# Water-cooled servo motor with belt pulley

**Who and why**
- Builders of machine tools need a compact motor for belt-driven feed axes.
- We are a specialist motor maker selling through dealers, who also want to place the same motor on other machines. Its flange and shaft end must therefore be standard.

**Performance**
- 35 N m at 4500 rpm (16.5 kW) continuous, 65 N m peak, from a 600 V DC link
- Belt pull of 1.5 kN; bearings to last 8,000 h at that pull and full speed
- Absolute position over many turns

**Must fit**
- Flange with the spigot and bolt circle of IEC FF165: 130 mm spigot, four 11 mm holes on a 165 mm circle
- Plain shaft end 32 x 58 mm, M12 centre thread
- Belt HTD 8M, 30 mm wide, on 34 teeth, centred 43 mm in front of the machine wall; the wall's opening is 110 mm high
- Two M10 wall bolts, 203 mm apart, on a line 56 mm beside the shaft. The line is upright on some machines and leans 10.5° on others; the motor stands upright on both.
- At least 20 mm of belt adjustment
- Water: two G3/8 ports, 5 l/min, up to 2.5 bar
- Power plug M40 x 1.5, arriving from the wall side; data and 24 V by a sealed RJ45 plug

**Limits**
- 32 kg complete
- Behind the wall: 350 mm long, 155 mm above the shaft, 100 mm to each side and below. Right at the wall, fixings may reach 155 mm from the shaft.
- IP65, in coolant mist

**Business**
- 1,000 a year
- A premium product: reliability comes before cost, but waste does not sell.
- Our trade is winding and metalworking. Tools must pay back on this volume, and a few winders place all coils by hand.

---

## Getting 35 N m into 350 mm

At 4500 rpm, 35 N m is 16.5 kW. On 34 teeth of 8 mm pitch the belt runs at a radius of 43.3 mm, so the 65 N m peak alone pulls 1.5 kN.

An induction rotor makes heat in the one place that the water cannot reach, so I put magnets on the rotor. Torque grows with bore squared times length. I choose an 85 mm bore and a 130 mm stack, which ends the motor 311 mm behind the wall. A 70 mm bore would need 130 × (85/70)² = 192 mm of stack and reach 373 mm, which is too long.

The stator has 36 slots and the rotor eight poles. Each phase has 48 turns, which I estimate at 0.95 N m per ampere: 37 A continuous and close to 70 A at peak, which is the contacts' rating. The estimated 58 V per 1000 rpm makes 261 V at full speed, against 600/√2 = 424 V from the link. Six 0.9 mm wires in parallel give 3.8 mm², so the copper carries 9.7 A/mm² and depends on the water.

The 32 magnets sit in four rings. Slots and poles repeat every 5°, so each ring is turned 1.25° from the last to smooth the cogging. At 4500 rpm a 19 g magnet pulls outward with about 170 N; glue and a 0.4 mm glass bandage hold it, the bandage at 17 MPa of several hundred. That leaves 0.6 mm of running clearance.

## Water in the corners

One choice is a spiral jacket, with a second cylinder sealed round the first. The other uses the corners of a square body, where a round bore leaves metal anyway. I take the corners. An aluminium 6063 extrusion brings the outline and eight 8 mm channels along its whole length, and its die is affordable at this volume.

Pockets at the rear join the channels in pairs. Cross plates on three faces carry the water on to the next corner, so it makes eight passes in one path. At 5 l/min through 50 mm² it moves at 1.7 m/s and warms by 2.9 K for each kilowatt of loss.

The price is 17 water joints with O-rings, besides the two couplings. The shields' spigots have separate rings that keep a leak from the winding.

The stator is shrunk in with 0.09 mm of interference. Aluminium outgrows steel, and a motor 60 K warmer loses that grip. A 4 mm pin then takes the peak torque: 65 N m at 67.5 mm is 960 N, or 77 MPa in shear. Its pressure on the sheets' 2 mm notch has still to be worked out.

## Everything tall goes on top

A G3/8 coupling on a side would reach 104.5 mm from the shaft, past the 100 mm allowed. Both ports therefore go on top, and the sides and underside carry only the flat cross plates, to 86.5 mm. The power connector's shell rises to 139 mm. Its plug comes from the wall side and passes between the couplings, whose hexagons leave about 60 mm.

Three 6 mm² leads rise from the rear winding head through a window in the housing into the shell. The earth lead has its own screw. The encoder and winding-sensor leads go up through the rear shield into a small module with the RJ45 socket. They have slack, so that the module can be lifted and opened.

## Carrying the belt

The bearings' centres are 201 mm apart, and the belt pulls 87 mm ahead of the front one. The front bearing carries 1.5 × 288/201 = 2.15 kN and the rear one 0.65 kN. A 6207, at about 25.5 kN capacity, would last some 6,000 h. A 6208, at about 30 kN, gives 10,000 h. It also locates the rotor, while a 6206 slides at the rear under a 120 N wave spring.

The shaft is C45. Where the 32 mm end starts, 1.5 kN × 58 mm bends it with 27 MPa. The front circlip's groove sees 22 MPa, or some 70 with its notch; C45 bears about 250.

A key would work loose as the axis reverses, and the shaft end is to be plain. A bought locking set holds the pulley instead, with 400 N m against 65. The C45 pulley is hobbed. The hob must run out at both ends, so the collar behind the teeth is smaller than their roots, and the guide flange in front is a separate ring on two screws.

## One plate for two machines

The motor needs its standard flange, yet the wall offers two bolts beside the shaft. A 15 mm steel adapter plate joins them. Two sets of M10 holes, 10.5° apart, keep the motor upright on either machine.

Slots 36 mm long and 12 mm wide give an M10 bolt 26 mm of travel. An M8 screw in each lug pushes against the wall bolt to set the belt. The pull acts 43 mm in front of the wall and tips the plate with 65 N m. If the belt leaves away from the lugs, the plate pivots on an edge that can lie only 18 mm from the bolts. That adds about 1.8 kN to each, which is little beside the 25 kN or so of a tightened M10 of class 8.8.

## Tools that a thousand motors can pay for

Both shields, the rear cover and the connector shell are A356 gravity die castings. Their hollows, ribs and corner pockets would be mostly chips if cut from solid, and a pressure-casting tool would not pay back. Each motor uses 260 stator and 260 rotor sheets, so 260,000 of each a year justify compound dies. Small plates are milled from bar.

Bearings, seals, encoder, magnets, locking set, couplings and connector contacts are bought.

## Order of assembly and service

The stator is wound, impregnated, shrunk in from the front and pinned. The front shield receives its bearing, the rotor, the seal and then the pulley. Clamping the pulley now, while the rear end of the shaft can be backed, keeps that force off the bearings and encoder. This unit goes into the housing, followed by the rear shield, connector, encoder, module and cover. The adapter plate comes last, its 130 mm bore passing over the 91 mm guide flange.

Four screws free the rear cover for encoder service. Changing a pulley in the field is awkward, because the shaft can then be backed only after the encoder is out.

## Against the brief

- **Torque, speed and voltage:** the continuous current fits the contacts. The peak comes within 3% of their 70 A, and the 261 V leaves out the winding's inductance, so both sums must be completed before release; continuous torque is to be tested for temperature. The wire is class F, but the PET slot liners and phenolic wedges are not, so I set the winding's cut-out at 120 °C.
- **Belt pull and bearing life:** met by calculation, at about 10,000 h against 8,000. At peak torque twice the slack side's tension comes on top of the 1.5 kN, but only for moments; how often, the machine builders have yet to say. Grease life is to be tested.
- **Absolute position:** met by the multiturn encoder.
- **Flange, shaft end, ports and plugs:** met, with a 130 mm spigot, four 11 mm holes on 165 mm, a 32 × 58 mm end with M12, G3/8, M40 × 1.5 and RJ45.
- **Belt:** its place is met, with 34.5 mm of tooth face for 30 mm of belt, and the 91 mm flange passes the 110 mm opening. The grooves are involute and wide enough for the belt's round teeth, so belt wear is to be tested. Only the front has a guide flange; the driven pulley must stop the belt drifting toward the motor, which its builder hasn't been asked yet.
- **Wall bolts and adjustment:** met, with 26 mm of travel. The screws tighten only a belt that leaves on the lugs' side. One that leaves the other way must be tensioned by hand and held by the wall bolts' friction.
- **Mass:** estimated at 29 kg against 32, to be weighed. Safe lifting is missed: the only M8 lifting thread is at the drive end, so the motor hangs tilted and could injure whoever guides it in. The top of the rear shield must get a second M8 lifting thread, beside the sensor module, for a two-legged sling that carries the motor level. Its place has still to be worked out, clear of the encoder's room, the rear screws and the RJ45 socket. The model below lacks this thread, and the motor can't be released without it.
- **Room:** met by the motor itself, at 311 mm long (of 350), 139 mm above (155) and 86.5 mm to the sides and below (100). The plate's lugs reach 139 mm from the shaft (155). Coolant tubes have 50 mm left and the RJ45 plug 76 mm; both must still be drawn in.
- **IP65 and 2.5 bar:** to be tested; every motor is pressure tested, because of its many water joints.
- **Cost:** not costed. That the tools pay back on 1,000 motors a year, and that a few winders can place their 36,000 coils, is my judgement, which sums must confirm before release.

design.py (build123d, millimetres) builds the pieces and their assembly, and ends with product, the parts list, where each made piece names the folder of its shop programs. Its other words: bodies: what moves as one, the first standing still; joins: how the copies of a body hold; joints: a tree, each at 0 in the pose drawn; cables: drawn only; order: each copy with the way it comes from, and how far; show: about six seconds of the product at work; stands: false if it is held, hung or bolted down; mounted: what a wall, door or bench holds; in_place: wound, tied or threaded where it sits; carries: the load of its use; yearly: how many are made in a year; spec: the ratings, loads, sizes and flows of such a product; drives: what moves each axis. Part 1 of 3:

FILE: design.py
"""Water-cooled synchronous servo motor, shaft height 80, with a slotted adapter plate and a toothed pulley.

Pieces on the motor's axis are built about their own Z, with Y toward the top of the motor.
A station (a name that ends in _X) is measured from the flange face toward the pulley.
"""

import math
from itertools import pairwise

from build123d import *


# ---- Frame
FRAME, CORNER, CORNER_R = 155, 18, 1  # square section, its chamfers, and their edges
HALF = FRAME / 2
ACROSS_CORNERS = 2 * math.hypot(HALF, HALF - CORNER)
AXIS_HEIGHT = 127
FRONT_LENGTH, HOUSING_LENGTH = 60, 175
REAR_LENGTH, COVER_LENGTH = 53, 8
HOUSING_X = -FRONT_LENGTH
REAR_X = HOUSING_X - HOUSING_LENGTH
COVER_X = REAR_X - REAR_LENGTH
SEAM = 0.4
LEAD = 0.6  # lead-in of bores and spigots
DRAFT = 2

# ---- Fits and threads
PLAY, REGISTER_PLAY, SPIGOT_PLAY, PRESS, TIGHT, SQUEEZE = 0.04, 0.08, 0.1, 0.05, 0.09, 0.3  # on the diameter
BEARING_FIT, BEARING_PLAY = 0.004, 0.02  # k5 journals; the rear bearing slides in an H7 seat
BOND = 0.03  # a film of glue or resin
PITCH = {2.5: 0.45, 3: 0.5, 4: 0.7, 5: 0.8, 6: 1, 8: 1.25, 10: 1.5, 12: 1.75}
TAP_DRILL = {2.5: 2.05, 3: 2.5, 4: 3.3, 5: 4.2, 6: 5, 8: 6.8, 10: 8.5, 12: 10.2}
CLEARANCE = {2.5: 2.7, 3: 3.4, 4: 4.5, 5: 5.5, 6: 6.6, 8: 9, 10: 11}
COUNTERBORE = {4: 8, 5: 10, 6: 11}
RUN_OUT = 2  # pitches of drilled hole under a blind thread
CAP_HEAD = {2.5: (4.5, 2), 4: (7, 3), 5: (8.5, 4), 6: (10, 5), 8: (13, 6)}  # ISO 4762: head, key
SINK_D, NUT_HEIGHT = 6.72, 6.8  # ISO 10642 M3, ISO 4032 M8
CORD, GLAND_DEPTH, GLAND_WIDTH, SPIGOT_GLAND = 1.78, 1.4, 2.5, 2.65  # ISO 3601 O-rings, squeezed 21 %
RING_BORES = (9.25, 14, 20.35, 33.05, 37.82, 50.52, 63.22, 66.4, 133.07)  # their stock sizes

# ---- Flange, IEC 60072 FF165
SPIGOT_D, SPIGOT_HEIGHT, SPIGOT_INSIDE = 130, 3.5, 122
BOLT_CIRCLE, FLANGE = 165, 10
POCKET_LENGTH, POCKET_FLOOR, POCKET_CROWN, POCKET_R, POCKET_GROOVE = 38, 78.5, 160, 5, 10.7
BOLT_FLATS, BOLT_COLLAR, BOLT_HEAD, BOLT_LENGTH = 13, (20.8, 1.5), 9.2, 20  # ISO 4162 M10: its ring spanner fits the pocket's groove
LIFT_AT, LIFT_DEPTH = (-18, -12), 13.5  # M8 for a DIN 580 eye bolt: across, station
FRONT_THREAD = 15

# ---- Register between housing and shields
REGISTER_D, REGISTER_LENGTH, REGISTER_INSIDE, REGISTER_GLAND = 136, 7, 128, 1.8
DOWEL_D, DOWEL_SEAT, DOWEL_SLIP, DOWEL_LENGTH, DOWEL_AT, DOWEL_DEPTH = 4, 3.97, 4.1, 10, (25, -72), 5.5
SKIRT_D, SKIRT_GAP = 134, 0.5  # the front shield's skirt shuts the stator in against its shoulder
REAR_CIRCLE, REAR_GRIP, REAR_THREAD = 178, 38, 14

# ---- Stator: 36 slots, two-layer lap winding, 8 poles
STATOR_D, STATOR_BORE, STACK, SHEET = 135, 85, 130, 0.5
SHEETS = round(STACK / SHEET)
STACK_X = -76
STACK_END_X = STACK_X - STACK
SHOULDER_D, RELIEF = 131, 2
SLOTS, TOOTH, SLOT_MOUTH = 36, 3.9, 2.2
NOTCH, STATOR_PIN_X, STATOR_PIN_LENGTH = (4.2, 2.2), -198, 12  # the pin takes the torque if a hot housing lets go
LIP_R, NECK_R, WEDGE_R, LAYER_R, SLOT_END_R = 43.3, 44.3, 45.2, 51.25, 56
LINER, CUFF, LAYER_GAP = 0.25, 3, 0.5
COIL_SPAN = 4  # slots
HEAD_ROWS = [(0, 0, 0), (3, 0.12, 3.4), (7, 0.42, 4.2), (11, 0.72, 4.2), (15, 0.95, 3.4), (17, 1, 2.2)]  # rise, share of the half span, half width in degrees
HEAD_START, HEAD_R = 4, 58.4
NOSE_FROM, NOSE_TO, NOSE_WIDTH, NOSE_R, NOSE_INSIDE = 15, 23, 4.4, 4, 45.6
LACING, LACING_WIDTH = 0.5, 4
SPLICE_D, SPLICE_ANGLE, PHASE_LEAD = 5.2, 14, 4.6
SPLICES = {"U": (-211.5, 111, -1), "V": (-217, 104, -1), "W": (-211.5, 39, 1)}  # station, angle, and the way its lead leaves
PHASES = "UWVVUWWVU"  # the coils in turn; the second, fifth and eighth are connected the other way round
LINK_D, LINK_RADII = 3.2, {"U": 52, "V": 48.7, "W": 55.3}  # the sleeved wires between them
SENSOR_SIZE, SENSOR_LEAD = (8, 3, 4), 1

# ---- Rotor
CORE_D, CORE_BORE, CORE_HOLE, CORE_HOLE_CIRCLE = 76, 48, 6, 59
KEYWAY, KEY_PLAY = (6, 3), 0.2  # a tab in each sheet runs in it
POLES, MAGNET_RINGS, MAGNET_ANGLE, MAGNET, MAGNET_EDGE, MAGNET_GAP = 8, 4, 40, 3.5, 1.4, 0.1
STAGGER = 360 / math.lcm(SLOTS, POLES) / MAGNET_RINGS
ROTOR_D = CORE_D + 2 * MAGNET
BANDAGE = 0.4
BALANCE_D, BALANCE_WIDTH = 82, 6
BALANCE_BORE = CORE_BORE + PRESS - TIGHT  # still tight when the brass is 100 K warmer

# ---- Shaft end, DIN 748, with a DIN 332 centre thread
SHAFT_D, SHAFT_LENGTH, CENTRE_DEPTH = 32, 58, 28

# ---- Bearings, circlips and seal
FRONT_BEARING, REAR_BEARING = (40, 80, 18), (30, 62, 16)  # 6208, 6206: bore, outside, width
FRONT_BEARING_X, REAR_BEARING_X = -20, -222
FRONT_CLIP = dict(groove=37.5, slot=1.85, thick=1.75, lug=6, back=4.4, hole=2.5, gap=5.6)  # DIN 471 40
REAR_CLIP = dict(groove=28.6, slot=1.6, thick=1.5, lug=5, back=3.5, hole=2, gap=4.2)  # DIN 471 30
CORE_CLIP = dict(groove=45.5, slot=1.85, thick=1.75, lug=6.9, back=5, hole=2.5, gap=6.7)  # DIN 471 48
BORE_CLIP = dict(groove=83.5, slot=2.65, thick=2.5, lug=8.5, back=7, hole=3, gap=10)  # DIN 472 80
WAVE_D, WAVE_BORE, WAVE_SHEET, WAVE_HEIGHT = 61.6, 52.3, 0.7, 2.8  # 5.5 high when free; it presses the rear bearing with 120 N
SEAL = (35, 47, 7)  # DIN 3760
SEAL_SEAT_X, SHAFT_REAR_X = -14, -242
COLLAR_D, COLLAR_WIDTH, REAR_SHOULDER_D, CORE_SEAT_X = 54, 4, 37, -218

# ---- Front shield: recess and seal carrier
RECESS_D, RECESS_DEPTH = 80, 8
CARRIER_FLANGE, CARRIER_HUB, CARRIER_LENGTH, CARRIER_CIRCLE, CARRIER_THREAD = 4, 54, 9.5, 64, 7.2
FRONT_WALL, FRONT_HUB_D, FRONT_HUB_X, FRONT_ROOM_D, FRONT_RELIEF_D = 10, 96, -46, 127, 72
RIB, RIB_R, FRONT_RIBS, FRONT_RIB_X, CAST_R, FRONT_ROOM_R = 5, 1.6, 4, -38, 3, 8

# ---- Rear shield and cover
REAR_HUB_D, REAR_HUB_FRONT, REAR_HUB_BACK = 76, 14, -26
WEB_FRONT, WEB_BACK, REAR_RIBS, REAR_RIB_BACK = -4, -9, 6, -21
LIP_D, LIP_BACK, ROOM_D = 52, -8.5, 132
SENSOR_R, SENSOR_ANGLE, SENSOR_HOLE, SENSOR_WAY = 53, 120, 6, (45.5, 124.7)  # the sensor, and the hole for its leads: radius, angle
COVER_SCREW, COVER_GRIP, COVER_THREAD = (69, 44), 3.8, 10
COVER_WALL, COVER_PILOT, COVER_ROOM, COVER_SEAT, COVER_RING_D = 4, 2.5, 124, 134, 141

# ---- Encoder
ENCODER_SEAT, ENCODER_RING, ENCODER_D, ENCODER_LENGTH = 65, (-2.2, -16.8), 56, 44
TAPER_D, TAPER, TAPER_LENGTH, TAPER_DEPTH, ENCODER_SCREW_SEAT, ENCODER_THREAD = 9.25, 0.1, 11, 13, -24, 28

# ---- Cooling: one zigzag through eight channels
CHANNEL_D, CHANNEL_OUT, TURN_DEPTH, PORT_BORE = 8, 67, 8, 7.5
PORT_X, PORT_SPACING = -82, 85
PLATE_WIDTH, PLATE_SCREW, PLATE_EDGE = 40, 14, 0.4
PORT_PLATE, PORT_THICK, PORT_SCREW, PORT_GRIP, PORT_THREAD = 112, 6, 34.5, 2, 9.2
CROSS_PLATE, CROSS_THICK, CROSS_SCREW, CROSS_GRIP, CROSS_THREAD = 110, 9, 32, 3.6, 9.8
PASSAGE_WIDTH, PASSAGE_DEPTH, PASSAGE_RING, TURN_RING = 10, 5, 15.5, 12.5
PORT_BOSS, PORT_WELL, CHANNEL_SEAT = (20.3, 4.5), (20.5, 5), 12.6  # a boss under each port gives its thread the stud's length
PORT_RING = PORT_BOSS[0] + GLAND_DEPTH
PORT_RING_SEAT, PORT_LEAD, PORT_LEAD_ANGLE = PORT_RING + GLAND_DEPTH, 1.5, 20  # the ring enters its seat by an ISO 3601-2 lead-in
PORT_COLLAR = PORT_RING_SEAT - 0.3  # at the boss's root, it keeps the ring below the lead-in
G38, G38_PITCH, G38_DRILL = 16.66, 1.337, 15.5  # ISO 228 G3/8
BONDED = (17.28, 23.8, 2.03)
FITTING_HEX, FITTING_HEX_HEIGHT, FITTING_D, FITTING_HEIGHT, FITTING_STUD, FITTING_TURNS = 22, 6.5, 16, 19, 12, (8, 40)

# ---- Power connector, M40 x 1.5
CONNECTOR_X = -187.5
PAD_SIZE, PAD_THICK = (89, 86), 10
FOOT_SIZE, FOOT_THICK, FOOT_SCREW, FOOT_GRIP, FOOT_THREAD = (83, 82), 10, (36, 33.5), 5.8, 10.5
BARREL_D, BARREL_HEIGHT, BARREL_BACK, BARREL_EDGE = 50, 26.5, -40.8, 2.5
LABEL_FROM, LABEL_LENGTH, LABEL_HEIGHT = -37.5, 24, 33
WELL_AT, WELL_SIZE, WELL_R, WELL_LAND, SHELL_WALL = -5.5, (60, 38), 8, 3, 6.5
WINDOW_X, WINDOW, WINDOW_DEPTH = -215, (14, 34, 5.5), 15
EARTH_WASHER = (5.3, 11, 0.5)  # DIN 137 M5
EARTH_AT, EARTH_THREAD, EARTH_PALM, EARTH_REACH, EARTH_TUBE = (-172, 12), 7.6, 1.7, 18.25, 5.5
MOUTH_SEAT, MOUTH_SEAT_DEPTH, INSERT_PASSAGE, PASSAGE_LENGTH = 39, 14, 31, 24
MOUTH_RING_SEAT = MOUTH_SEAT + TIGHT + 2 * GLAND_DEPTH
INSERT_RIB, INSERT_NOTCH = 3.8, 4  # they keep the insert from turning
MOUTH_D, MOUTH_PITCH, MOUTH_LENGTH, MOUTH_BORE, MOUTH_COLLAR, MOUTH_COLLAR_WIDTH = 40, 1.5, 19.5, 34, 46, 3
MOUTH_GROOVE, MOUTH_GROOVE_WIDTH = 37.6, 3.15
INSERT_D, INSERT_FRONT, INSERT_FLOOR, INSERT_BACK = 35, 14.5, -2, -20
PIN_D, PIN_CIRCLE, PIN_TIP = 3.6, 14, 13
PIN_SHOULDER, PIN_BACK, PIN_BARREL = -5, -26, 1.5  # the barrel's share of the pin's diameter
BRAKE_PIN_D, BRAKE_PIN_CIRCLE, BRAKE_PIN_TIP = 2, 23, 9

# ---- Sensor module
MODULE_X = -267
MODULE_WIDTH, MODULE_NEAR, MODULE_FAR, MODULE_TOP = 26, -48, 12, 40.5
MODULE_NOSE_WIDTH, MODULE_NOSE_R, MODULE_NOSE = 19, 4, (-57, -60, -54)  # the nose's reach at its foot, middle and top
BASE_THICK, EAR_R, EARS = 4, 3.5, [(13, -53.5), (16, -28)]
GASKET, GASKET_FITTED, EAR_THREAD = 1, 0.8, 7
CASE_Z = BASE_THICK + GASKET_FITTED
CASE_ROOM, CASE_ROOM_Y, CASE_ROOM_R, CASE_ROOF = (20, 50), -21, 4.5, 3.8
CASE_SCREWS, CASE_THREAD = [(0, -52), (-7.5, 8), (7.5, 8)], 6.2
CABLE_HOLE, CABLE_AT, CABLE_DEPTH, CABLE_RING = 10, (-3, -38), 32, 15.5
BUSH_WALL, BUSH_LENGTH, WINDOW_BUSH_LENGTH = 0.8, 20, 11
LUG_X, LUG_Y, LUG_TOP = (3, 8), (-25, 0), 13
BOARD_SIZE, BOARD_THICK, BOARD_Z, BOARD_HOLES = (48, 30), 1.6, 21, [(0, -11.5), (-17, -11.5)]
HEADERS = {"Encoder plug": (8, 17, -6), "Sensor plug": (2, 8, -6), "Link plug": (6, -19, 6.5)}  # ways, place on the board
PLUG_DEPTH, PLUG_HEIGHT, SOCKET_LEAD, SOCKET_LOOP = 5, 3, 0.8, 20
SOCKET_SIZE, SOCKET_Z, SOCKET_THREAD, SOCKET_PITCH = (19, 20, 12), 27.5, 16, 1.5

# ---- Adapter plate
ADAPTER_SIZE, ADAPTER_THICK, ADAPTER_R, ADAPTER_TURN = (175, 166), 15, 13, 10.5
ADAPTER_BORE = SPIGOT_D + SPIGOT_PLAY  # the spigot keeps its standard size
LUG_FROM, LUG_TO, LUG_REACH, LUG_R = 24, 81, 115, 7
ADAPTER_SLOT, ADAPTER_SLOT_AT = (36, 12), (56, 101.5)  # the lower lug mirrors the upper one
SMALL_HOLES = [(54, 81), (54, -81), (-76, 0)]
TENSION_LENGTH, TENSION_OUT = 45, 15  # it pushes on the fixing bolt over the slot's whole travel

# ---- Pulley for a belt of 8 mm pitch
PULLEY_X, PULLEY_LENGTH, PULLEY_COLLAR, PULLEY_COLLAR_WIDTH = 29.5, 49, 75, 11.5
TEETH, BELT_PITCH, TEETH_D, ROOT_D, ROOT_R = 34, 8, 85.2, 78, 0.9
PRESSURE_ANGLE, BACKLASH = 20, 1.85  # involute grooves, wide enough for the round teeth of an HTD 8M belt
TOOTH_MODULE = round(BELT_PITCH / math.pi, 1)
TOOTH_SHIFT = ROOT_D / 2 / TOOTH_MODULE - TEETH / 2 + 1.25
GUIDE_D, GUIDE_THICK, GUIDE_RIM, GUIDE_SCREWS, GUIDE_TURN = 91, 3, 1.8, 69, -20
GUIDE_PILOT, GUIDE_THREAD = 60, 6.2
PULLEY_BORE = 55
PULLEY_FLOOR = 5.5
LOCK_D, LOCK_FLANGE_D, LOCK_LENGTH, LOCK_FLANGE, LOCK_GAP = 50, 54, 23, 6, 2
LOCK_CONE, LOCK_CIRCLE, LOCK_SCREWS, LOCK_SLIT = (33, 35.4), 42, 8, 1.5
LOCK_NUT = LOCK_LENGTH - LOCK_FLANGE - LOCK_GAP

DOWN = (Align.CENTER, Align.CENTER, Align.MAX)
UP = (Align.CENTER, Align.CENTER, Align.MIN)


# ---------------------------------------------------------------- Features that the pieces share
def polar(radius, angle):
    return radius * math.cos(math.radians(angle)), radius * math.sin(math.radians(angle))


def circle_of(diameter, count=4, start=45):
    return [polar(diameter / 2, start + 360 * k / count) for k in range(count)]


def corners_of(x, y):
    return [(x, y), (-x, y), (-x, -y), (x, -y)]


def lean(height, angle=DRAFT):
    return height * math.tan(math.radians(angle))


def figure(points, plane=Plane.XY):
    """A closed outline; a third number rounds that corner."""
    with BuildSketch(plane) as sketch:
        with BuildLine():
            Polyline(*[p[:2] for p in points], close=True)
        make_face()
        for x, y, radius in (p for p in points if len(p) == 3):
            fillet(sketch.vertices().sort_by_distance((x, y, 0))[0], radius)
    return sketch.sketch


def turn(points, mode=Mode.ADD):
    """Revolves a section of (radius, z) about Z."""
    revolve(figure(points, Plane.XZ).faces(), Axis.Z, mode=mode)


def looking(z, points, up=True):
    """Places on a level face that looks up or down."""
    return [Pos(x, y, z) * Rot(0 if up else 180, 0, 0) for x, y in points]


def drill(places, diameter, depth):
    with Locations(*places):
        Cylinder(diameter / 2, depth, align=DOWN, mode=Mode.SUBTRACT)


def tap(places, size, depth):
    drill(places, size, depth)
    drill(places, TAP_DRILL[size], depth + RUN_OUT * PITCH[size])


def counterbore(places, size, thickness, grip):
    drill(places, CLEARANCE[size], thickness)
    drill(places, COUNTERBORE[size], thickness - grip)


def countersink(places, thickness):
    drill(places, CLEARANCE[3], thickness)
    with Locations(*places):
        Cone(0, SINK_D / 2, SINK_D / 2, align=DOWN, mode=Mode.SUBTRACT)


def oval(length, width, radius, grow=0):
    """A rounded rectangle, a slot or a circle, grown all round."""
    with BuildSketch() as sketch:
        if 2 * radius < min(length, width):
            RectangleRounded(length + 2 * grow, width + 2 * grow, radius + grow)
        elif length > width:
            SlotOverall(length + 2 * grow, width + 2 * grow)
        else:
            Circle(radius + grow)
    return sketch.sketch


def pocket(places, sketch, depth):
    for place in places:
        extrude((Location(place) * sketch).faces(), amount=-depth, mode=Mode.SUBTRACT)


def gland(places, track):
    """The groove of an O-ring along a track (length, width, corner radius)."""
    with BuildSketch() as groove:
        add(oval(*track, GLAND_WIDTH / 2))
        add(oval(*track, -GLAND_WIDTH / 2), mode=Mode.SUBTRACT)
    pocket(places, groove.sketch, GLAND_DEPTH)


def round_track(diameter):
    return diameter, diameter, diameter / 2


def frame_points(grow=0):
    """The chamfered square of the body."""
    far, near = HALF + grow, HALF - CORNER + lean(grow, 22.5)
    quarter = [(far, near), (near, far)]
    return [(x * c - y * s, x * s + y * c, CORNER_R) for c, s in ((1, 0), (0, 1), (-1, 0), (0, -1)) for x, y in quarter]


def on_top(z):
    """A place on the top face of the body; its X runs along the motor."""
    return Plane((0, HALF, z), x_dir=(0, 0, 1), z_dir=(0, 1, 0)).location


def within(place, points):
    return [place * Pos(*p) for p in points]


def ribs(part, count, start, hub, wall, root, tip):
    """Drafted ribs between the diameters of a hub and of the wall round it, filleted where they meet the casting."""
    with BuildSketch(Plane((0, 0, tip), x_dir=(1, 0, 0), z_dir=(0, 0, root - tip))) as tips:
        with PolarLocations((hub + wall) / 4, count, start):
            Rectangle((wall - hub) / 2 + 2, RIB)
    extrude(tips.sketch.faces(), amount=abs(tip - root) + 1, taper=-DRAFT)
    fillet(part.edges(Select.NEW), RIB_R)


FLANGE_BOLTS = circle_of(BOLT_CIRCLE)
REAR_BOLTS = circle_of(REAR_CIRCLE)
CHANNELS = corners_of(PORT_SPACING / 2, CHANNEL_OUT) + corners_of(CHANNEL_OUT, PORT_SPACING / 2)
PORTS = [(-PORT_SPACING / 2, 0), (PORT_SPACING / 2, 0)]
TURN_LENGTH = math.sqrt(2) * (CHANNEL_OUT - PORT_SPACING / 2)
TURN_CIRCLE = math.sqrt(2) * (CHANNEL_OUT + PORT_SPACING / 2)
TURN = (TURN_LENGTH + CHANNEL_D, CHANNEL_D, CHANNEL_D / 2)
PASSAGE = (PORT_SPACING + PASSAGE_WIDTH, PASSAGE_WIDTH, PASSAGE_WIDTH / 2)
TURN_TRACK = (TURN_LENGTH + TURN_RING, TURN_RING, TURN_RING / 2)
PASSAGE_TRACK = (PORT_SPACING + PASSAGE_RING, PASSAGE_RING, PASSAGE_RING / 2)
WELL_TRACK = (WELL_SIZE[0] + 2 * WELL_LAND, WELL_SIZE[1] + 2 * WELL_LAND, WELL_R + WELL_LAND)
# The coolant plates lie on the top, near, lower and far faces of the housing
PLATE_SEATS = [Rot(0, 0, angle) * on_top(PORT_X - HOUSING_X) * Rot(0, 0, 90) for angle in (0, 90, 180, 270)]
TURN_SEATS = [Rot(0, 0, angle) * Pos(0, TURN_CIRCLE / 2, -HOUSING_LENGTH) * Rot(180, 0, 0) for angle in (45, 135, 225, 315)]
PAD_SEAT = on_top(CONNECTOR_X - HOUSING_X)
EARTH_SEAT = on_top(EARTH_AT[0] - HOUSING_X) * Pos(0, EARTH_AT[1])
STATOR_PIN_SEAT = on_top(STATOR_PIN_X - HOUSING_X)
WINDOW_SEAT = on_top(WINDOW_X - HOUSING_X)
LIFT_SEAT = on_top(LIFT_AT[1]) * Pos(0, LIFT_AT[0])
MODULE_SEAT = on_top(MODULE_X - REAR_X)
EAR_HOLES = [(side * x, y) for x, y in EARS for side in (1, -1)]


# ---------------------------------------------------------------- Housing, shields and cover
SEAT_FRONT, SEAT_BACK = STACK_X - HOUSING_X, STACK_END_X - HOUSING_X
HOUSING_FRONT_BORE = [(REGISTER_D / 2 + LEAD, 0), (REGISTER_D / 2, -3 * LEAD), (REGISTER_D / 2, SEAT_FRONT + 2), (STATOR_D / 2, SEAT_FRONT), (STATOR_D / 2, SEAT_BACK), (SHOULDER_D / 2, SEAT_BACK)]
HOUSING_REAR_BORE = [(REGISTER_D / 2 + LEAD, -HOUSING_LENGTH), (REGISTER_D / 2, 3 * LEAD - HOUSING_LENGTH), (REGISTER_D / 2, REGISTER_LENGTH + 1 - HOUSING_LENGTH),
                     (SHOULDER_D / 2, REGISTER_LENGTH + 1 - HOUSING_LENGTH), (SHOULDER_D / 2, SEAT_BACK)]


def ring_groove(inner, outer, z0, z1):
    turn([(inner / 2, z0), (outer / 2, z0), (outer / 2, z1), (inner / 2, z1)], Mode.SUBTRACT)


def make_housing():
    with BuildPart() as housing:
        extrude(figure(frame_points()).faces(), amount=HOUSING_LENGTH, dir=(0, 0, -1))
        chamfer(housing.edges().filter_by(Plane.XY), SEAM)
        turn([(0, 0), *HOUSING_FRONT_BORE, *HOUSING_REAR_BORE[-2::-1], (0, -HOUSING_LENGTH)], Mode.SUBTRACT)
        ring_groove(SHOULDER_D, REGISTER_D, SEAT_BACK, SEAT_BACK + RELIEF)
        # Water: eight channels, sealed at the front and joined in pairs at the rear
        drill(looking(0, CHANNELS), CHANNEL_D, HOUSING_LENGTH)
        drill(looking(0, CHANNELS), CHANNEL_SEAT, GLAND_DEPTH)
        pocket(TURN_SEATS, oval(*TURN), TURN_DEPTH)
        gland(TURN_SEATS, TURN_TRACK)
        for seat in PLATE_SEATS:
            drill(within(seat, PORTS), PORT_BORE, HALF - CHANNEL_OUT)
        drill(within(PLATE_SEATS[0], PORTS), *PORT_WELL)
        drill(within(PLATE_SEATS[0], PORTS), PORT_RING_SEAT, PORT_LEAD + GLAND_WIDTH)
        with Locations(*within(PLATE_SEATS[0], PORTS)):
            Cone(PORT_RING_SEAT / 2, PORT_RING_SEAT / 2 + lean(PORT_LEAD, PORT_LEAD_ANGLE), PORT_LEAD, align=DOWN, mode=Mode.SUBTRACT)
        tap(within(PLATE_SEATS[0], corners_of(PORT_SCREW, PLATE_SCREW)), 4, PORT_THREAD)
        for seat in PLATE_SEATS[1:]:
            tap(within(seat, corners_of(CROSS_SCREW, PLATE_SCREW)), 5, CROSS_THREAD)
        # Shields
        tap(looking(0, FLANGE_BOLTS), 8, FRONT_THREAD)
        tap(looking(-HOUSING_LENGTH, REAR_BOLTS, False), 6, REAR_THREAD)
        drill(looking(0, [DOWEL_AT]) + looking(-HOUSING_LENGTH, [DOWEL_AT], False), DOWEL_SEAT, DOWEL_DEPTH)
        drill([STATOR_PIN_SEAT], DOWEL_SEAT, STATOR_PIN_LENGTH)
        # Connector, lead window and earth
        tap(within(PAD_SEAT, corners_of(*FOOT_SCREW)), 4, FOOT_THREAD)
        pocket([WINDOW_SEAT], oval(*WINDOW), WINDOW_DEPTH)
        tap([EARTH_SEAT], 5, EARTH_THREAD)
    return housing.part


def register(z, way):
    """The spigot that centres a shield in the housing, from its face at z toward +Z or -Z."""
    r = (REGISTER_D - REGISTER_PLAY) / 2
    return [(r - LEAD, z + way * REGISTER_LENGTH), (r, z + way * (REGISTER_LENGTH - 2 * LEAD)), (r, z)]


def register_gland(z, way):
    ring_groove(REGISTER_D - 2 * GLAND_DEPTH, REGISTER_D, z + way * REGISTER_GLAND, z + way * (REGISTER_GLAND + SPIGOT_GLAND))


def corner_pocket():
    """Room for the flange bolt and the housing screw, in the corner that lies along X."""
    with BuildPart() as room:
        with BuildSketch(Plane.XY.offset(-FLANGE)):
            with Locations((HALF + 10, 0)):
                Rectangle(40, 100)
            with Locations((POCKET_FLOOR - POCKET_CROWN, 0)):
                Circle(POCKET_CROWN, mode=Mode.SUBTRACT)
        extrude(amount=-POCKET_LENGTH)
        fillet(room.edges().filter_by(GeomType.CIRCLE), POCKET_R)
        with Locations((BOLT_CIRCLE / 2, 0, -FLANGE)):
            Cylinder(POCKET_GROOVE, POCKET_LENGTH, align=DOWN)
    return room.part


FRONT_END = STACK_X + SKIRT_GAP
FRONT_REGISTER = [(SKIRT_D / 2 - LEAD, FRONT_END), (SKIRT_D / 2, FRONT_END + LEAD), (SKIRT_D / 2, -FRONT_LENGTH - REGISTER_LENGTH), *register(-FRONT_LENGTH, -1)]
FRONT_RIBBING = (FRONT_RIBS, 45, FRONT_HUB_D, FRONT_ROOM_D, -FRONT_WALL, FRONT_RIB_X)
FRONT_BEARING_BACK = FRONT_BEARING_X - FRONT_BEARING[2]
FRONT_FACE = [(SPIGOT_INSIDE / 2 + 1, SPIGOT_HEIGHT), (SPIGOT_INSIDE / 2, 0), (RECESS_D / 2 + LEAD, 0), (RECESS_D / 2, -LEAD), (RECESS_D / 2, -RECESS_DEPTH), (CARRIER_HUB / 2 + LEAD, -RECESS_DEPTH)]
FRONT_SPIGOT = [(SPIGOT_D / 2 - LEAD, SPIGOT_HEIGHT), (SPIGOT_D / 2, SPIGOT_HEIGHT - LEAD), (SPIGOT_D / 2, 0)]
CARRIER_MOUTH = (CARRIER_HUB / 2, -RECESS_DEPTH - 2 * LEAD)
FRONT_SEAT = [(FRONT_BEARING[1] / 2 + LEAD, FRONT_HUB_X), (FRONT_BEARING[1] / 2, FRONT_HUB_X + LEAD), (FRONT_BEARING[1] / 2, FRONT_BEARING_X), (FRONT_RELIEF_D / 2, FRONT_BEARING_X),
              (FRONT_RELIEF_D / 2, FRONT_BEARING_X + 1), (CARRIER_HUB / 2, FRONT_BEARING_X + 1), CARRIER_MOUTH]


def front_room(end=FRONT_END, hub=FRONT_HUB_X):
    """The cast hollow round the front hub and the winding head, up to z = end."""
    return [(0, end), (FRONT_ROOM_D / 2 + lean(FRONT_END - end), end), (FRONT_ROOM_D / 2 - lean(-FRONT_END - FRONT_WALL), -FRONT_WALL, FRONT_ROOM_R),
            (FRONT_HUB_D / 2 + lean(-FRONT_HUB_X - FRONT_WALL), -FRONT_WALL, CAST_R), (FRONT_HUB_D / 2 - lean(FRONT_HUB_X - hub), hub), (0, hub)]


def make_front_shield():
    with BuildPart() as shield:
        extrude(figure(frame_points()).faces(), amount=FRONT_LENGTH, dir=(0, 0, -1))
        with PolarLocations(0, 4, 45):
            add(corner_pocket(), mode=Mode.SUBTRACT)
        turn([(0, 0), (0, SPIGOT_HEIGHT), *FRONT_SPIGOT])
        turn([(0, -FRONT_LENGTH), (0, FRONT_END), *FRONT_REGISTER])
        turn(front_room(), Mode.SUBTRACT)
        ribs(shield, *FRONT_RIBBING)
        turn([(0, SPIGOT_HEIGHT), *FRONT_FACE, *FRONT_SEAT[::-1], (0, FRONT_HUB_X)], Mode.SUBTRACT)
        register_gland(-FRONT_LENGTH, -1)
        ring_groove(CARRIER_HUB, BORE_CLIP["groove"], FRONT_BEARING_BACK, FRONT_BEARING_BACK - BORE_CLIP["slot"])
        drill(looking(0, FLANGE_BOLTS), CLEARANCE[10], FLANGE)
        drill(looking(-FRONT_LENGTH, FLANGE_BOLTS, False), CLEARANCE[8], FRONT_LENGTH - FLANGE - POCKET_LENGTH)
        drill(looking(-FRONT_LENGTH, [DOWEL_AT], False), DOWEL_SLIP, DOWEL_DEPTH)
        tap(looking(-RECESS_DEPTH, circle_of(CARRIER_CIRCLE)), 4, CARRIER_THREAD)
        tap([LIFT_SEAT], 8, LIFT_DEPTH)
    return shield.part


CARRIER_OUTSIDE = [((CARRIER_HUB - PLAY) / 2 - LEAD, -CARRIER_LENGTH), ((CARRIER_HUB - PLAY) / 2, LEAD - CARRIER_LENGTH), ((CARRIER_HUB - PLAY) / 2, -CARRIER_FLANGE),
                   (RECESS_D / 2 - 0.5, -CARRIER_FLANGE), (RECESS_D / 2 - 0.5, 0)]
CARRIER_INSIDE = [(SEAL[1] / 2 + 0.3, 0), (SEAL[1] / 2, -0.8), (SEAL[1] / 2, -SEAL[2] - 0.8), (SEAL[1] / 2 - 3, -SEAL[2] - 0.8), (SEAL[1] / 2 - 3, -CARRIER_LENGTH)]
CARRIER_GLAND = -CARRIER_FLANGE - 1.5


def make_seal_carrier():
    with BuildPart() as carrier:
        turn(CARRIER_OUTSIDE + CARRIER_INSIDE)
        ring_groove(CARRIER_HUB - 2 * GLAND_DEPTH, CARRIER_HUB, CARRIER_GLAND, CARRIER_GLAND - SPIGOT_GLAND)
        drill(looking(0, circle_of(CARRIER_CIRCLE)), CLEARANCE[4], CARRIER_FLANGE)
    return carrier.part


REAR_RIBBING = (REAR_RIBS, 30, REAR_HUB_D, ROOM_D, WEB_BACK, REAR_RIB_BACK)
SPRING_SEAT = REAR_BEARING_X - REAR_BEARING[2] - WAVE_HEIGHT - REAR_X
REAR_SEAT_R = (REAR_BEARING[1] + BEARING_PLAY) / 2
REAR_SEAT = [(REAR_SEAT_R + LEAD, REAR_HUB_FRONT), (REAR_SEAT_R, REAR_HUB_FRONT - LEAD), (REAR_SEAT_R, SPRING_SEAT), (LIP_D / 2, SPRING_SEAT), (LIP_D / 2, LIP_BACK)]
ENCODER_BORE = [(ENCODER_SEAT / 2 + LEAD, REAR_HUB_BACK), (ENCODER_SEAT / 2, REAR_HUB_BACK + LEAD), (ENCODER_SEAT / 2, LIP_BACK), (LIP_D / 2, LIP_BACK)]
COVER_BORE = [(COVER_SEAT / 2 + LEAD, -REAR_LENGTH), (COVER_SEAT / 2, LEAD - REAR_LENGTH), (COVER_SEAT / 2, COVER_PILOT + 1 - REAR_LENGTH), (ROOM_D / 2 - 1, COVER_PILOT + 1 - REAR_LENGTH)]


def winding_room(end=REGISTER_LENGTH, hub=REAR_HUB_FRONT):
    """The cast hollow of the rear shield that faces the winding."""
    return [(REGISTER_INSIDE / 2 + lean(end - REGISTER_LENGTH), end), (REGISTER_INSIDE / 2 - lean(REGISTER_LENGTH - WEB_FRONT), WEB_FRONT, CAST_R),
            (REAR_HUB_D / 2 + lean(REAR_HUB_FRONT - WEB_FRONT), WEB_FRONT, CAST_R), (REAR_HUB_D / 2 - lean(hub - REAR_HUB_FRONT), hub), (REGISTER_D, hub), (REGISTER_D, end)]


def encoder_room(end=-REAR_LENGTH, hub=REAR_HUB_BACK):
    """The cast hollow of the rear shield that holds the encoder."""
    return [(0, end), (ROOM_D / 2 + lean(-REAR_LENGTH - end), end), (ROOM_D / 2 - lean(REAR_LENGTH + WEB_BACK), WEB_BACK, CAST_R),
            (REAR_HUB_D / 2 + lean(WEB_BACK - REAR_HUB_BACK), WEB_BACK, CAST_R), (REAR_HUB_D / 2 - lean(REAR_HUB_BACK - hub), hub), (0, hub)]


def make_rear_shield():
    with BuildPart() as shield:
        extrude(figure(frame_points()).faces(), amount=REAR_LENGTH, dir=(0, 0, -1))
        turn([(0, 0), (0, REAR_HUB_FRONT), (REAR_HUB_D / 2 + 1, REAR_HUB_FRONT), (REAR_HUB_D / 2 + 1, REGISTER_LENGTH), *register(0, 1)])
        turn(winding_room(), Mode.SUBTRACT)
        turn(encoder_room(), Mode.SUBTRACT)
        ribs(shield, *REAR_RIBBING)
        turn([(0, REAR_HUB_FRONT), *REAR_SEAT, *ENCODER_BORE[-2::-1], (0, REAR_HUB_BACK)], Mode.SUBTRACT)
        turn([*COVER_BORE, (COVER_BORE[-1][0], -REAR_LENGTH)], Mode.SUBTRACT)
        register_gland(0, 1)
        counterbore(looking(-REAR_LENGTH, REAR_BOLTS, False), 6, REAR_LENGTH, REAR_GRIP)
        drill(looking(0, [DOWEL_AT]), DOWEL_SLIP, DOWEL_DEPTH)
        drill(looking(0, [polar(*SENSOR_WAY)]), SENSOR_HOLE, 1 - WEB_BACK)
        tap(looking(-REAR_LENGTH, corners_of(*COVER_SCREW), False), 4, COVER_THREAD)
        drill(within(MODULE_SEAT, [CABLE_AT]), CABLE_HOLE, CABLE_DEPTH)
        tap(within(MODULE_SEAT, EAR_HOLES), 3, EAR_THREAD)
    return shield.part


PILOT_R = (COVER_SEAT - SPIGOT_PLAY) / 2
COVER_SPIGOT = [(PILOT_R - LEAD, COVER_PILOT), (PILOT_R, COVER_PILOT - LEAD), (PILOT_R, 0)]


def cover_blank(face=0, pilot=COVER_PILOT):
    """The cover as cast, up to its joint face and its pilot."""
    with BuildPart() as blank:
        loft([*figure(frame_points(lean(face)), Plane.XY.offset(face)).faces(), *figure(frame_points(-lean(COVER_LENGTH)), Plane.XY.offset(-COVER_LENGTH)).faces()])
        if face:
            turn([(0, 0), (0, pilot), (PILOT_R + face, pilot), (PILOT_R + face + lean(pilot), 0)])
        else:
            turn([(0, 0), (0, pilot), *COVER_SPIGOT])
        floor = COVER_WALL - COVER_LENGTH
        turn([(0, floor), (COVER_ROOM / 2, floor, CAST_R), (COVER_ROOM / 2 + lean(pilot - floor), pilot), (0, pilot)], Mode.SUBTRACT)
    return blank.part


def make_rear_cover():
    with BuildPart() as cover:
        add(cover_blank())
        gland([Pos()], round_track(COVER_RING_D))
        counterbore(looking(-COVER_LENGTH, corners_of(*COVER_SCREW), False), 4, COVER_LENGTH, COVER_GRIP)
    return cover.part


# ---------------------------------------------------------------- Cooling
def make_port_plate():
    with BuildPart() as plate:
        Box(PORT_PLATE, PLATE_WIDTH, PORT_THICK, align=UP)
        chamfer(plate.edges().group_by(Axis.Z)[-1], PLATE_EDGE)
        with Locations(*PORTS):
            Cylinder(PORT_COLLAR / 2, PORT_LEAD, align=DOWN)
            Cylinder(PORT_BOSS[0] / 2, PORT_BOSS[1], align=DOWN)
        chamfer(plate.edges().group_by(Axis.Z)[0], PLATE_EDGE)
        drill(looking(PORT_THICK, PORTS), G38, PORT_THICK + PORT_BOSS[1])
        counterbore(looking(PORT_THICK, corners_of(PORT_SCREW, PLATE_SCREW)), 4, PORT_THICK, PORT_GRIP)
    return plate.part


def make_cross_plate():
    with BuildPart() as plate:
        Box(CROSS_PLATE, PLATE_WIDTH, CROSS_THICK, align=UP)
        chamfer(plate.edges().group_by(Axis.Z)[-1], PLATE_EDGE)
        underside = looking(0, [(0, 0)], False)
        pocket(underside, oval(*PASSAGE), PASSAGE_DEPTH)
        gland(underside, PASSAGE_TRACK)
        counterbore(looking(CROSS_THICK, corners_of(CROSS_SCREW, PLATE_SCREW)), 5, CROSS_THICK, CROSS_GRIP)
    return plate.part


def hexagon(flats, height):
    """A hexagon on z = 0 with its corners turned off."""
    with BuildPart() as nut:
        with BuildSketch():
            RegularPolygon(flats / 2, 6, major_radius=False)
        extrude(amount=height)
        edge = 0.075 * flats
        turn([(0, 0), (0.49 * flats, 0), (0.62 * flats, edge), (0.62 * flats, height - edge), (0.49 * flats, height), (0, height)], Mode.INTERSECT)
    return nut.part


def make_fitting():
    """ISO 8434-1 straight coupling: G3/8 stud, M16 x 1.5 with a 24 degree cone for 10 mm tube."""
    r, top = FITTING_D / 2, FITTING_HEIGHT
    crests = [p for k in range(5) for p in ((r, top - 1 - 1.5 * k), (r - 0.8, top - 1.75 - 1.5 * k))]
    with BuildPart() as fitting:
        add(hexagon(FITTING_HEX, FITTING_HEX_HEIGHT))
        turn([(0, top), (r - 0.8, top), *crests, (r, top - 8.5), (r - 1, top - 9.5), (r - 1, 0), (G38 / 2, 0), (G38 / 2, 0.8 - FITTING_STUD), (G38 / 2 - 0.8, -FITTING_STUD), (0, -FITTING_STUD)])
        turn([(0, top), (6.15, top), (5.05, top - 5), (5.05, top - 7), (CHANNEL_D / 2, top - 7), (CHANNEL_D / 2, -FITTING_STUD), (0, -FITTING_STUD)], Mode.SUBTRACT)
    return fitting.part


def make_tube(bore, outside, length):
    with BuildPart() as tube:
        with BuildSketch():
            Circle(outside / 2)
            Circle(bore / 2, mode=Mode.SUBTRACT)
        extrude(amount=length)
    return tube.part


def make_o_ring(track):
    """An O-ring laid along a track; its middle plane is z = 0."""
    with BuildPart() as ring:
        if track[0] == track[1]:
            Torus(track[2], CORD / 2)
        else:
            path = oval(*track).wire()
            with BuildSketch(Plane(path @ 0, z_dir=path % 0)):
                Circle(CORD / 2)
            sweep(path=path)
    return ring.part


# ---------------------------------------------------------------- Stator
SLOT_PITCH, SLOT_HALF = 360 / SLOTS, 180 / SLOTS
SLOT_END = polar(SLOT_END_R, SLOT_HALF)[1] - TOOTH / 2  # radius of the slot's round end


def flank(x, inset=0):
    """The point at x on the flank of the slot that lies along X."""
    return x, lean(x, SLOT_HALF) - (TOOTH / 2 + inset) / math.cos(math.radians(SLOT_HALF))


def slot_end(angle, inset=0):
    x, y = polar(SLOT_END - inset, angle)
    return SLOT_END_R + x, y


def mirrored(points):
    return points + [(x, -y, *rest) for x, y, *rest in points[::-1]]


def slot_figure(start, inset=0):
    """The slot, from the points that start it round its end."""
    side = [*start, slot_end(90 + SLOT_HALF, inset)]
    with BuildSketch() as slot:
        with BuildLine():
            Polyline(*mirrored(side[::-1]))
            ThreePointArc(side[-1], slot_end(0, inset), (side[-1][0], -side[-1][1]))
        make_face()
    return slot.sketch


SLOT_START = [(STATOR_BORE / 2 - 1, SLOT_MOUTH / 2), (LIP_R, SLOT_MOUTH / 2), flank(NECK_R)]
WEDGE = mirrored([(LIP_R + BOND, SLOT_MOUTH / 2 - BOND), flank(NECK_R + BOND, BOND), flank(WEDGE_R, BOND)])
LINER_START = WEDGE_R + 0.1


def make_stator_lamination():
    with BuildPart() as lamination:
        with BuildSketch():
            Circle((STATOR_D + TIGHT) / 2)
            Circle(STATOR_BORE / 2, mode=Mode.SUBTRACT)
            with PolarLocations(0, SLOTS):
                add(slot_figure(SLOT_START), mode=Mode.SUBTRACT)
            with Locations((0, STATOR_D / 2)):
                RectangleRounded(NOTCH[0], 2 * NOTCH[1], 0.5, mode=Mode.SUBTRACT)  # lines the sheets up, and takes the pin
        extrude(amount=-SHEET)
    return lamination.part


def make_slot_liner():
    with BuildPart() as liner:
        with BuildSketch():
            add(slot_figure([flank(LINER_START, BOND)], BOND))
            add(slot_figure([flank(LINER_START - 1, BOND + LINER)], BOND + LINER), mode=Mode.SUBTRACT)
        extrude(amount=STACK / 2 + CUFF, both=True)
    return liner.part


def make_slot_wedge():
    with BuildPart() as wedge:
        extrude(figure(WEDGE).faces(), amount=STACK / 2 + CUFF, both=True)
    return wedge.part


def coil_side(leg, way):
    """Sections of one side of a coil: straight in its slot, and swept half a span toward the nose at each end."""
    half_span = COIL_SPAN * SLOT_HALF
    spots = [(math.hypot(x, y), math.degrees(math.atan2(y, x))) for x, y in leg]
    widest = max(angle for _, angle in spots)
    rows = [(end * (STACK / 2 + HEAD_START + rise), way * half_span * (1 - share), (half or widest) / widest) for end in (-1, 1) for rise, share, half in HEAD_ROWS[::end]]
    return [figure([polar(r if spread == 1 else max(r, NOSE_INSIDE), middle + angle * spread) for r, angle in spots], Plane.XY.offset(z)).face() for z, middle, spread in rows]


def make_coil():
    inset = LINER + 2 * BOND
    upper = mirrored([flank(WEDGE_R + BOND, inset), flank(LAYER_R - LAYER_GAP / 2, inset)])
    lower = mirrored([flank(LAYER_R + LAYER_GAP / 2, inset), slot_end(90, inset), slot_end(30, inset)])
    with BuildPart() as coil:
        loft(coil_side(upper, 1), ruled=True)
        loft(coil_side(lower, -1), ruled=True)
        for end in (1, -1):
            foot, tip = (end * (STACK / 2 + HEAD_START + z) for z in (NOSE_FROM, NOSE_TO))
            extrude(figure([(NOSE_INSIDE, foot), (HEAD_R, foot), (HEAD_R, tip, NOSE_R), (NOSE_INSIDE, tip, NOSE_R)], Plane.XZ).faces(), amount=NOSE_WIDTH / 2, both=True)
    return coil.part


SPLICE_R = slot_end(30, LINER + 2 * BOND)[0] + SPLICE_D / 2


def make_splice():
    """A crimped joint in its sleeve, laid along the winding head."""
    with BuildPart() as splice:
        with BuildSketch(Plane.XZ):
            with Locations((SPLICE_R, 0)):
                RectangleRounded(SPLICE_D, SPLICE_D, 1)
        revolve(axis=Axis.Z, revolution_arc=SPLICE_ANGLE)
    return splice.part


def make_winding_sensor():
    with BuildPart() as sensor:
        Box(*SENSOR_SIZE, align=(Align.CENTER, Align.MIN, Align.CENTER))
        fillet(sensor.edges().filter_by(Axis.X), 0.6)
    return sensor.part


# ---------------------------------------------------------------- Rotor
COLLAR_X, CORE_CLIP_X = STACK_X + BALANCE_WIDTH, STACK_END_X - BALANCE_WIDTH
KEYWAY_FLOOR, KEYWAY_END_X = CORE_BORE / 2 - KEYWAY[1], CORE_SEAT_X - KEYWAY[0] / 2
REAR_BEARING_BACK = REAR_BEARING_X - REAR_BEARING[2]
FRONT_JOURNAL, REAR_JOURNAL = FRONT_BEARING[0] + BEARING_FIT, REAR_BEARING[0] + BEARING_FIT
SHAFT_FRONT = [(SHAFT_D / 2 - 1, SHAFT_LENGTH), (SHAFT_D / 2, SHAFT_LENGTH - 1), (SHAFT_D / 2, 0), (SEAL[0] / 2 - 1.2, 0), (SEAL[0] / 2, -3.3), (SEAL[0] / 2, SEAL_SEAT_X),
               (FRONT_JOURNAL / 2 - LEAD, SEAL_SEAT_X), (FRONT_JOURNAL / 2, SEAL_SEAT_X - LEAD), (FRONT_JOURNAL / 2, FRONT_BEARING_BACK), (CORE_BORE / 2, FRONT_BEARING_BACK),
               (CORE_BORE / 2, COLLAR_X + COLLAR_WIDTH + 3), (COLLAR_D / 2, COLLAR_X + COLLAR_WIDTH), (COLLAR_D / 2, COLLAR_X)]
SHAFT_REAR = [(REAR_JOURNAL / 2 - LEAD, SHAFT_REAR_X), (REAR_JOURNAL / 2, SHAFT_REAR_X + LEAD), (REAR_JOURNAL / 2, REAR_BEARING_X), (REAR_SHOULDER_D / 2, REAR_BEARING_X),
              (REAR_SHOULDER_D / 2, CORE_SEAT_X), (CORE_BORE / 2 - LEAD, CORE_SEAT_X), ((CORE_BORE + PRESS) / 2, CORE_SEAT_X + 3 * LEAD), ((CORE_BORE + PRESS) / 2, COLLAR_X), (COLLAR_D / 2, COLLAR_X)]
SHAFT_TAPER = [(TAPER_D / 2, SHAFT_REAR_X), ((TAPER_D - TAPER * TAPER_DEPTH) / 2, SHAFT_REAR_X + TAPER_DEPTH), (TAP_DRILL[5] / 2, SHAFT_REAR_X + TAPER_DEPTH)]


def make_shaft():
    with BuildPart() as shaft:
        turn([(0, SHAFT_LENGTH), *SHAFT_FRONT, *SHAFT_REAR[-2::-1], (0, SHAFT_REAR_X)])
        ring_groove(FRONT_CLIP["groove"], COLLAR_D, FRONT_BEARING_X, FRONT_BEARING_X + FRONT_CLIP["slot"])
        ring_groove(REAR_CLIP["groove"], COLLAR_D, REAR_BEARING_BACK, REAR_BEARING_BACK - REAR_CLIP["slot"])
        ring_groove(CORE_CLIP["groove"], COLLAR_D, CORE_CLIP_X, CORE_CLIP_X - CORE_CLIP["slot"])
        with BuildSketch(Plane.YZ.offset(KEYWAY_FLOOR)):
            with Locations((0, (STACK_X + KEYWAY_END_X) / 2)):
                SlotCenterToCenter(STACK_X - KEYWAY_END_X, KEYWAY[0], rotation=90)
        extrude(amount=2 * KEYWAY[1], mode=Mode.SUBTRACT)
        tap(looking(SHAFT_LENGTH, [(0, 0)]), 12, CENTRE_DEPTH)
        tap(looking(SHAFT_REAR_X, [(0, 0)], False), 5, ENCODER_THREAD)
        turn([*SHAFT_TAPER, (SHAFT_TAPER[-1][0], SHAFT_REAR_X)], Mode.SUBTRACT)
    return shaft.part

def make_rotor_lamination():
    with BuildPart() as lamination:
        with BuildSketch():
            Circle(CORE_D / 2)
            Circle(CORE_BORE / 2, mode=Mode.SUBTRACT)
            with Locations((CORE_BORE / 2, 0)):
                RectangleRounded(2 * (KEYWAY[1] - KEY_PLAY), KEYWAY[0] - KEY_PLAY, 0.5)
            with PolarLocations(CORE_HOLE_CIRCLE / 2, POLES):
                Circle(CORE_HOLE / 2, mode=Mode.SUBTRACT)
        extrude(amount=-SHEET)
    return lamination.part


BALANCE_INSIDE = [(BALANCE_BORE / 2 + LEAD, 0), (BALANCE_BORE / 2, -LEAD), (BALANCE_BORE / 2, -BALANCE_WIDTH)]
BALANCE_OUTSIDE = [(BALANCE_D / 2 - LEAD, 0), (BALANCE_D / 2, -LEAD), (BALANCE_D / 2, -BALANCE_WIDTH)]


def make_balance_ring():
    with BuildPart() as ring:
        turn(BALANCE_INSIDE + BALANCE_OUTSIDE[::-1])
    return ring.part


def make_magnet():
    """Thinner at its edges, so that the flux comes near a sine wave."""
    inner, half = CORE_D / 2 + BOND, MAGNET_ANGLE / 2
    with BuildPart() as magnet:
        with BuildSketch():
            with BuildLine():
                back = ThreePointArc(polar(inner, -half), (inner, 0), polar(inner, half))
                crown = ThreePointArc(polar(inner + MAGNET_EDGE, -half), (ROTOR_D / 2, 0), polar(inner + MAGNET_EDGE, half))
                Line(back @ 0, crown @ 0)
                Line(back @ 1, crown @ 1)
            make_face()
        extrude(amount=(STACK / MAGNET_RINGS - MAGNET_GAP) / 2, both=True)
    return magnet.part


def make_bearing_ring(size, outer):
    """One ring of a sealed deep-groove ball bearing; the outer one carries balls, cage and seals."""
    bore, outside, width = size
    r0, r1, edge = bore / 2, outside / 2, 1
    land, rim = r0 + 0.32 * (r1 - r0), r1 - 0.25 * (r1 - r0)
    half = [(land + 0.05, -0.6), (rim, -0.6), (rim, 0), (r1 - edge, 0), (r1, -edge)] if outer else [(r0, -edge), (r0 + edge, 0), (land, 0)]
    with BuildPart() as ring:
        turn(half + [(r, -width - z) for r, z in half[::-1]])
        with Locations((0, 0, -width / 2)):  # the row of balls, and its raceway
            Torus((r0 + r1) / 2, 0.3 * (r1 - r0) + (0 if outer else 0.03), mode=Mode.ADD if outer else Mode.SUBTRACT)
    return ring.part


def make_shaft_circlip(groove, slot, thick, lug, back, hole, gap):
    inner, across = groove / 2, gap / 2 + hole
    with BuildPart() as ring:
        with BuildSketch():
            with Locations((0, 0.2 * back)):
                Circle(inner + 0.8 * back)
            with Locations((-across, -0.6 * inner), (across, -0.6 * inner)):
                Rectangle(2 * hole, inner + lug, align=(Align.CENTER, Align.MAX))
            Circle(inner + lug, mode=Mode.INTERSECT)
            Circle(inner, mode=Mode.SUBTRACT)
            Rectangle(gap, inner + 2 * lug, align=(Align.CENTER, Align.MAX), mode=Mode.SUBTRACT)
            with Locations(*[(side * across, -math.sqrt((inner + lug - hole) ** 2 - across**2)) for side in (-1, 1)]):
                Circle(hole / 2, mode=Mode.SUBTRACT)
        extrude(amount=thick)
    return ring.part


def make_bore_circlip(groove, slot, thick, lug, back, hole, gap):
    outer, across = groove / 2, gap / 2 + hole
    reach = outer - lug + hole
    swing = math.asin(across / reach)
    with BuildPart() as ring:
        with BuildSketch() as flat:
            Circle(outer + back)
            with Locations((0, -0.2 * back)):
                Circle(outer - 0.8 * back, mode=Mode.SUBTRACT)
            with Locations(Rot(0, 0, math.degrees(swing)) * Pos(-gap / 4, -outer)):
                Rectangle(2 * hole + gap / 2, 2 * lug)
            mirror(about=Plane.YZ)
            Circle(outer, mode=Mode.INTERSECT)
            Rectangle(gap, 2 * outer, align=(Align.CENTER, Align.MAX), mode=Mode.SUBTRACT)
            fillet(flat.vertices(), 0.2 * back)
            with Locations(*[(side * across, -reach * math.cos(swing)) for side in (-1, 1)]):
                Circle(hole / 2, mode=Mode.SUBTRACT)
        extrude(amount=thick)
    return ring.part


def make_wave_spring():
    wave = (WAVE_HEIGHT - WAVE_SHEET) / 2
    rims = [Edge.make_spline([(*polar(d / 2, a), wave + polar(wave, 3 * a)[0]) for a in range(0, 360, 10)], periodic=True) for d in (WAVE_BORE, WAVE_D)]
    with BuildPart() as spring:
        extrude(Face.make_surface_from_curves(*rims), amount=WAVE_SHEET, dir=(0, 0, 1))
    return spring.part


def make_shaft_seal():
    r, outer, width = SEAL[0] / 2, SEAL[1] / 2, SEAL[2]
    case = [(outer - 0.6, 0), (outer, -0.7), (outer, 0.7 - width), (outer - 0.6, -width), (outer - 1.6, -width), (outer - 1.6, -2)]
    lip = [(r + 2.1, -2), (r + 1.8, -3), (r + 2.5, -5.6), (r + 2.1, -6.6), (r + 1.6, -6.6), (r, -5), (r + 1.2, -2), (r + 1.2, -1.3), (r, -0.7), (r, -0.3), (r + 1.5, 0)]
    with BuildPart() as seal:
        turn(case + lip)
    return seal.part


def make_encoder_body():
    """Expanding ring, scanning unit and cap; z = 0 is the end of the motor's shaft."""
    front, back = ENCODER_RING
    r, ring = ENCODER_D / 2, (ENCODER_SEAT + PRESS) / 2
    with BuildPart() as body:
        turn([(6.05, front), (ENCODER_SEAT / 2 - LEAD, front), (ring, front - LEAD), (ring, back), (r - 3, back), (r - 3, back - 1.5),
              (r, back - 1.5), (r, -ENCODER_LENGTH, 3), (6.05, -ENCODER_LENGTH)])
    return body.part


def make_encoder_shaft():
    with BuildPart() as shaft:
        turn([(2.7, TAPER_LENGTH), ((TAPER_D - TAPER * TAPER_LENGTH) / 2, TAPER_LENGTH), ((TAPER_D + 2 * TAPER) / 2, -2), (6, -2), (6, ENCODER_SCREW_SEAT), (2.7, ENCODER_SCREW_SEAT)])
    return shaft.part


# ---------------------------------------------------------------- Power connector
def make_connector_pad():
    with BuildPart() as pad:
        Box(*PAD_SIZE, PAD_THICK, align=UP)
        chamfer(pad.edges().group_by(Axis.Z)[-1], PLATE_EDGE)
        pocket(looking(PAD_THICK, [(WELL_AT, 0)]), oval(*WELL_SIZE, WELL_R), PAD_THICK)
        gland(looking(PAD_THICK, [(WELL_AT, 0)]) + looking(0, [(WELL_AT, 0)], False), WELL_TRACK)
        drill(looking(PAD_THICK, corners_of(*FOOT_SCREW)), CLEARANCE[4], PAD_THICK)
    return pad.part


SHELL_FRONT = FOOT_SIZE[0] / 2
INSERT_RIB_AT = (0, INSERT_PASSAGE / 2)
MOUTH_PLACE = Plane((SHELL_FRONT, 0, BARREL_HEIGHT), x_dir=(0, 1, 0), z_dir=(1, 0, 0)).location


def arch(radius, floor, x):
    """The section of the barrel across X: round on top, with drafted sides down to the floor."""
    y, rise = polar(radius, DRAFT)
    foot = y + lean(BARREL_HEIGHT + rise - floor)
    with BuildSketch(Plane.YZ.offset(x)) as section:
        with BuildLine():
            Polyline((y, BARREL_HEIGHT + rise), (foot, floor), (-foot, floor), (-y, BARREL_HEIGHT + rise))
            ThreePointArc((-y, BARREL_HEIGHT + rise), (0, BARREL_HEIGHT + radius), (y, BARREL_HEIGHT + rise))
        make_face()
    return section.sketch


def shell_blank(floor=0, front=SHELL_FRONT + 1):
    """The connector's shell as cast, down to the floor and up to the front."""
    top = BARREL_HEIGHT + BARREL_D
    with BuildPart() as barrel:
        extrude(arch(BARREL_D / 2, floor, BARREL_BACK - 5).faces(), amount=front + 5 - BARREL_BACK, dir=(1, 0, 0))
        split(bisect_by=Plane((BARREL_BACK, 0, FOOT_THICK), z_dir=(1, 0, -lean(1))))
        fillet([e for e in barrel.faces().sort_by(Axis.X)[0].edges() if e.center().Z > floor + 1], BARREL_EDGE)
    with BuildPart() as well:
        extrude((Pos(WELL_AT, 0, floor) * oval(*WELL_SIZE, WELL_R, -lean(floor))).faces(), amount=top, taper=DRAFT)
        extrude(arch(BARREL_D / 2 - SHELL_WALL, floor, -FOOT_SIZE[0]).faces(), amount=2 * FOOT_SIZE[0], dir=(1, 0, 0), mode=Mode.INTERSECT)
    with BuildPart() as blank:
        back, side = -FOOT_SIZE[0] / 2 + lean(floor), FOOT_SIZE[1] / 2 - lean(floor)
        extrude(figure([(back, -side, 1), (front + 2, -side), (front + 2, side), (back, side, 1)], Plane.XY.offset(floor)).faces(), amount=FOOT_THICK - floor, dir=(0, 0, 1), taper=DRAFT)
        add(barrel.part)
        with BuildSketch(Plane.XY.offset(FOOT_THICK)):  # the flats for the label
            with Locations((LABEL_FROM + LABEL_LENGTH / 2, 0)):
                Rectangle(LABEL_LENGTH, BARREL_D + 2)
        extrude(amount=LABEL_HEIGHT - FOOT_THICK, taper=DRAFT)
        split(bisect_by=Plane((front, 0, top), z_dir=(-1, 0, 0)))
        add(well.part, mode=Mode.SUBTRACT)
    return blank.part


def make_connector_shell():
    with BuildPart() as shell:
        add(shell_blank())
        split(bisect_by=Plane((SHELL_FRONT, 0, 0), z_dir=(-1, 0, 0)))
        drill([MOUTH_PLACE], MOUTH_SEAT, MOUTH_SEAT_DEPTH)
        drill([MOUTH_PLACE], INSERT_PASSAGE, PASSAGE_LENGTH)
        drill(within(MOUTH_PLACE, [INSERT_RIB_AT]), INSERT_NOTCH, 1 - INSERT_BACK)
        drill([MOUTH_PLACE], MOUTH_RING_SEAT, GLAND_WIDTH)
        with Locations(MOUTH_PLACE):
            Cone(MOUTH_RING_SEAT / 2, MOUTH_RING_SEAT / 2 + LEAD, LEAD, align=DOWN, mode=Mode.SUBTRACT)
        counterbore(looking(FOOT_THICK, corners_of(*FOOT_SCREW)), 4, FOOT_THICK, FOOT_GRIP)
    return shell.part


MOUTH_TAIL = 0.3 - MOUTH_SEAT_DEPTH
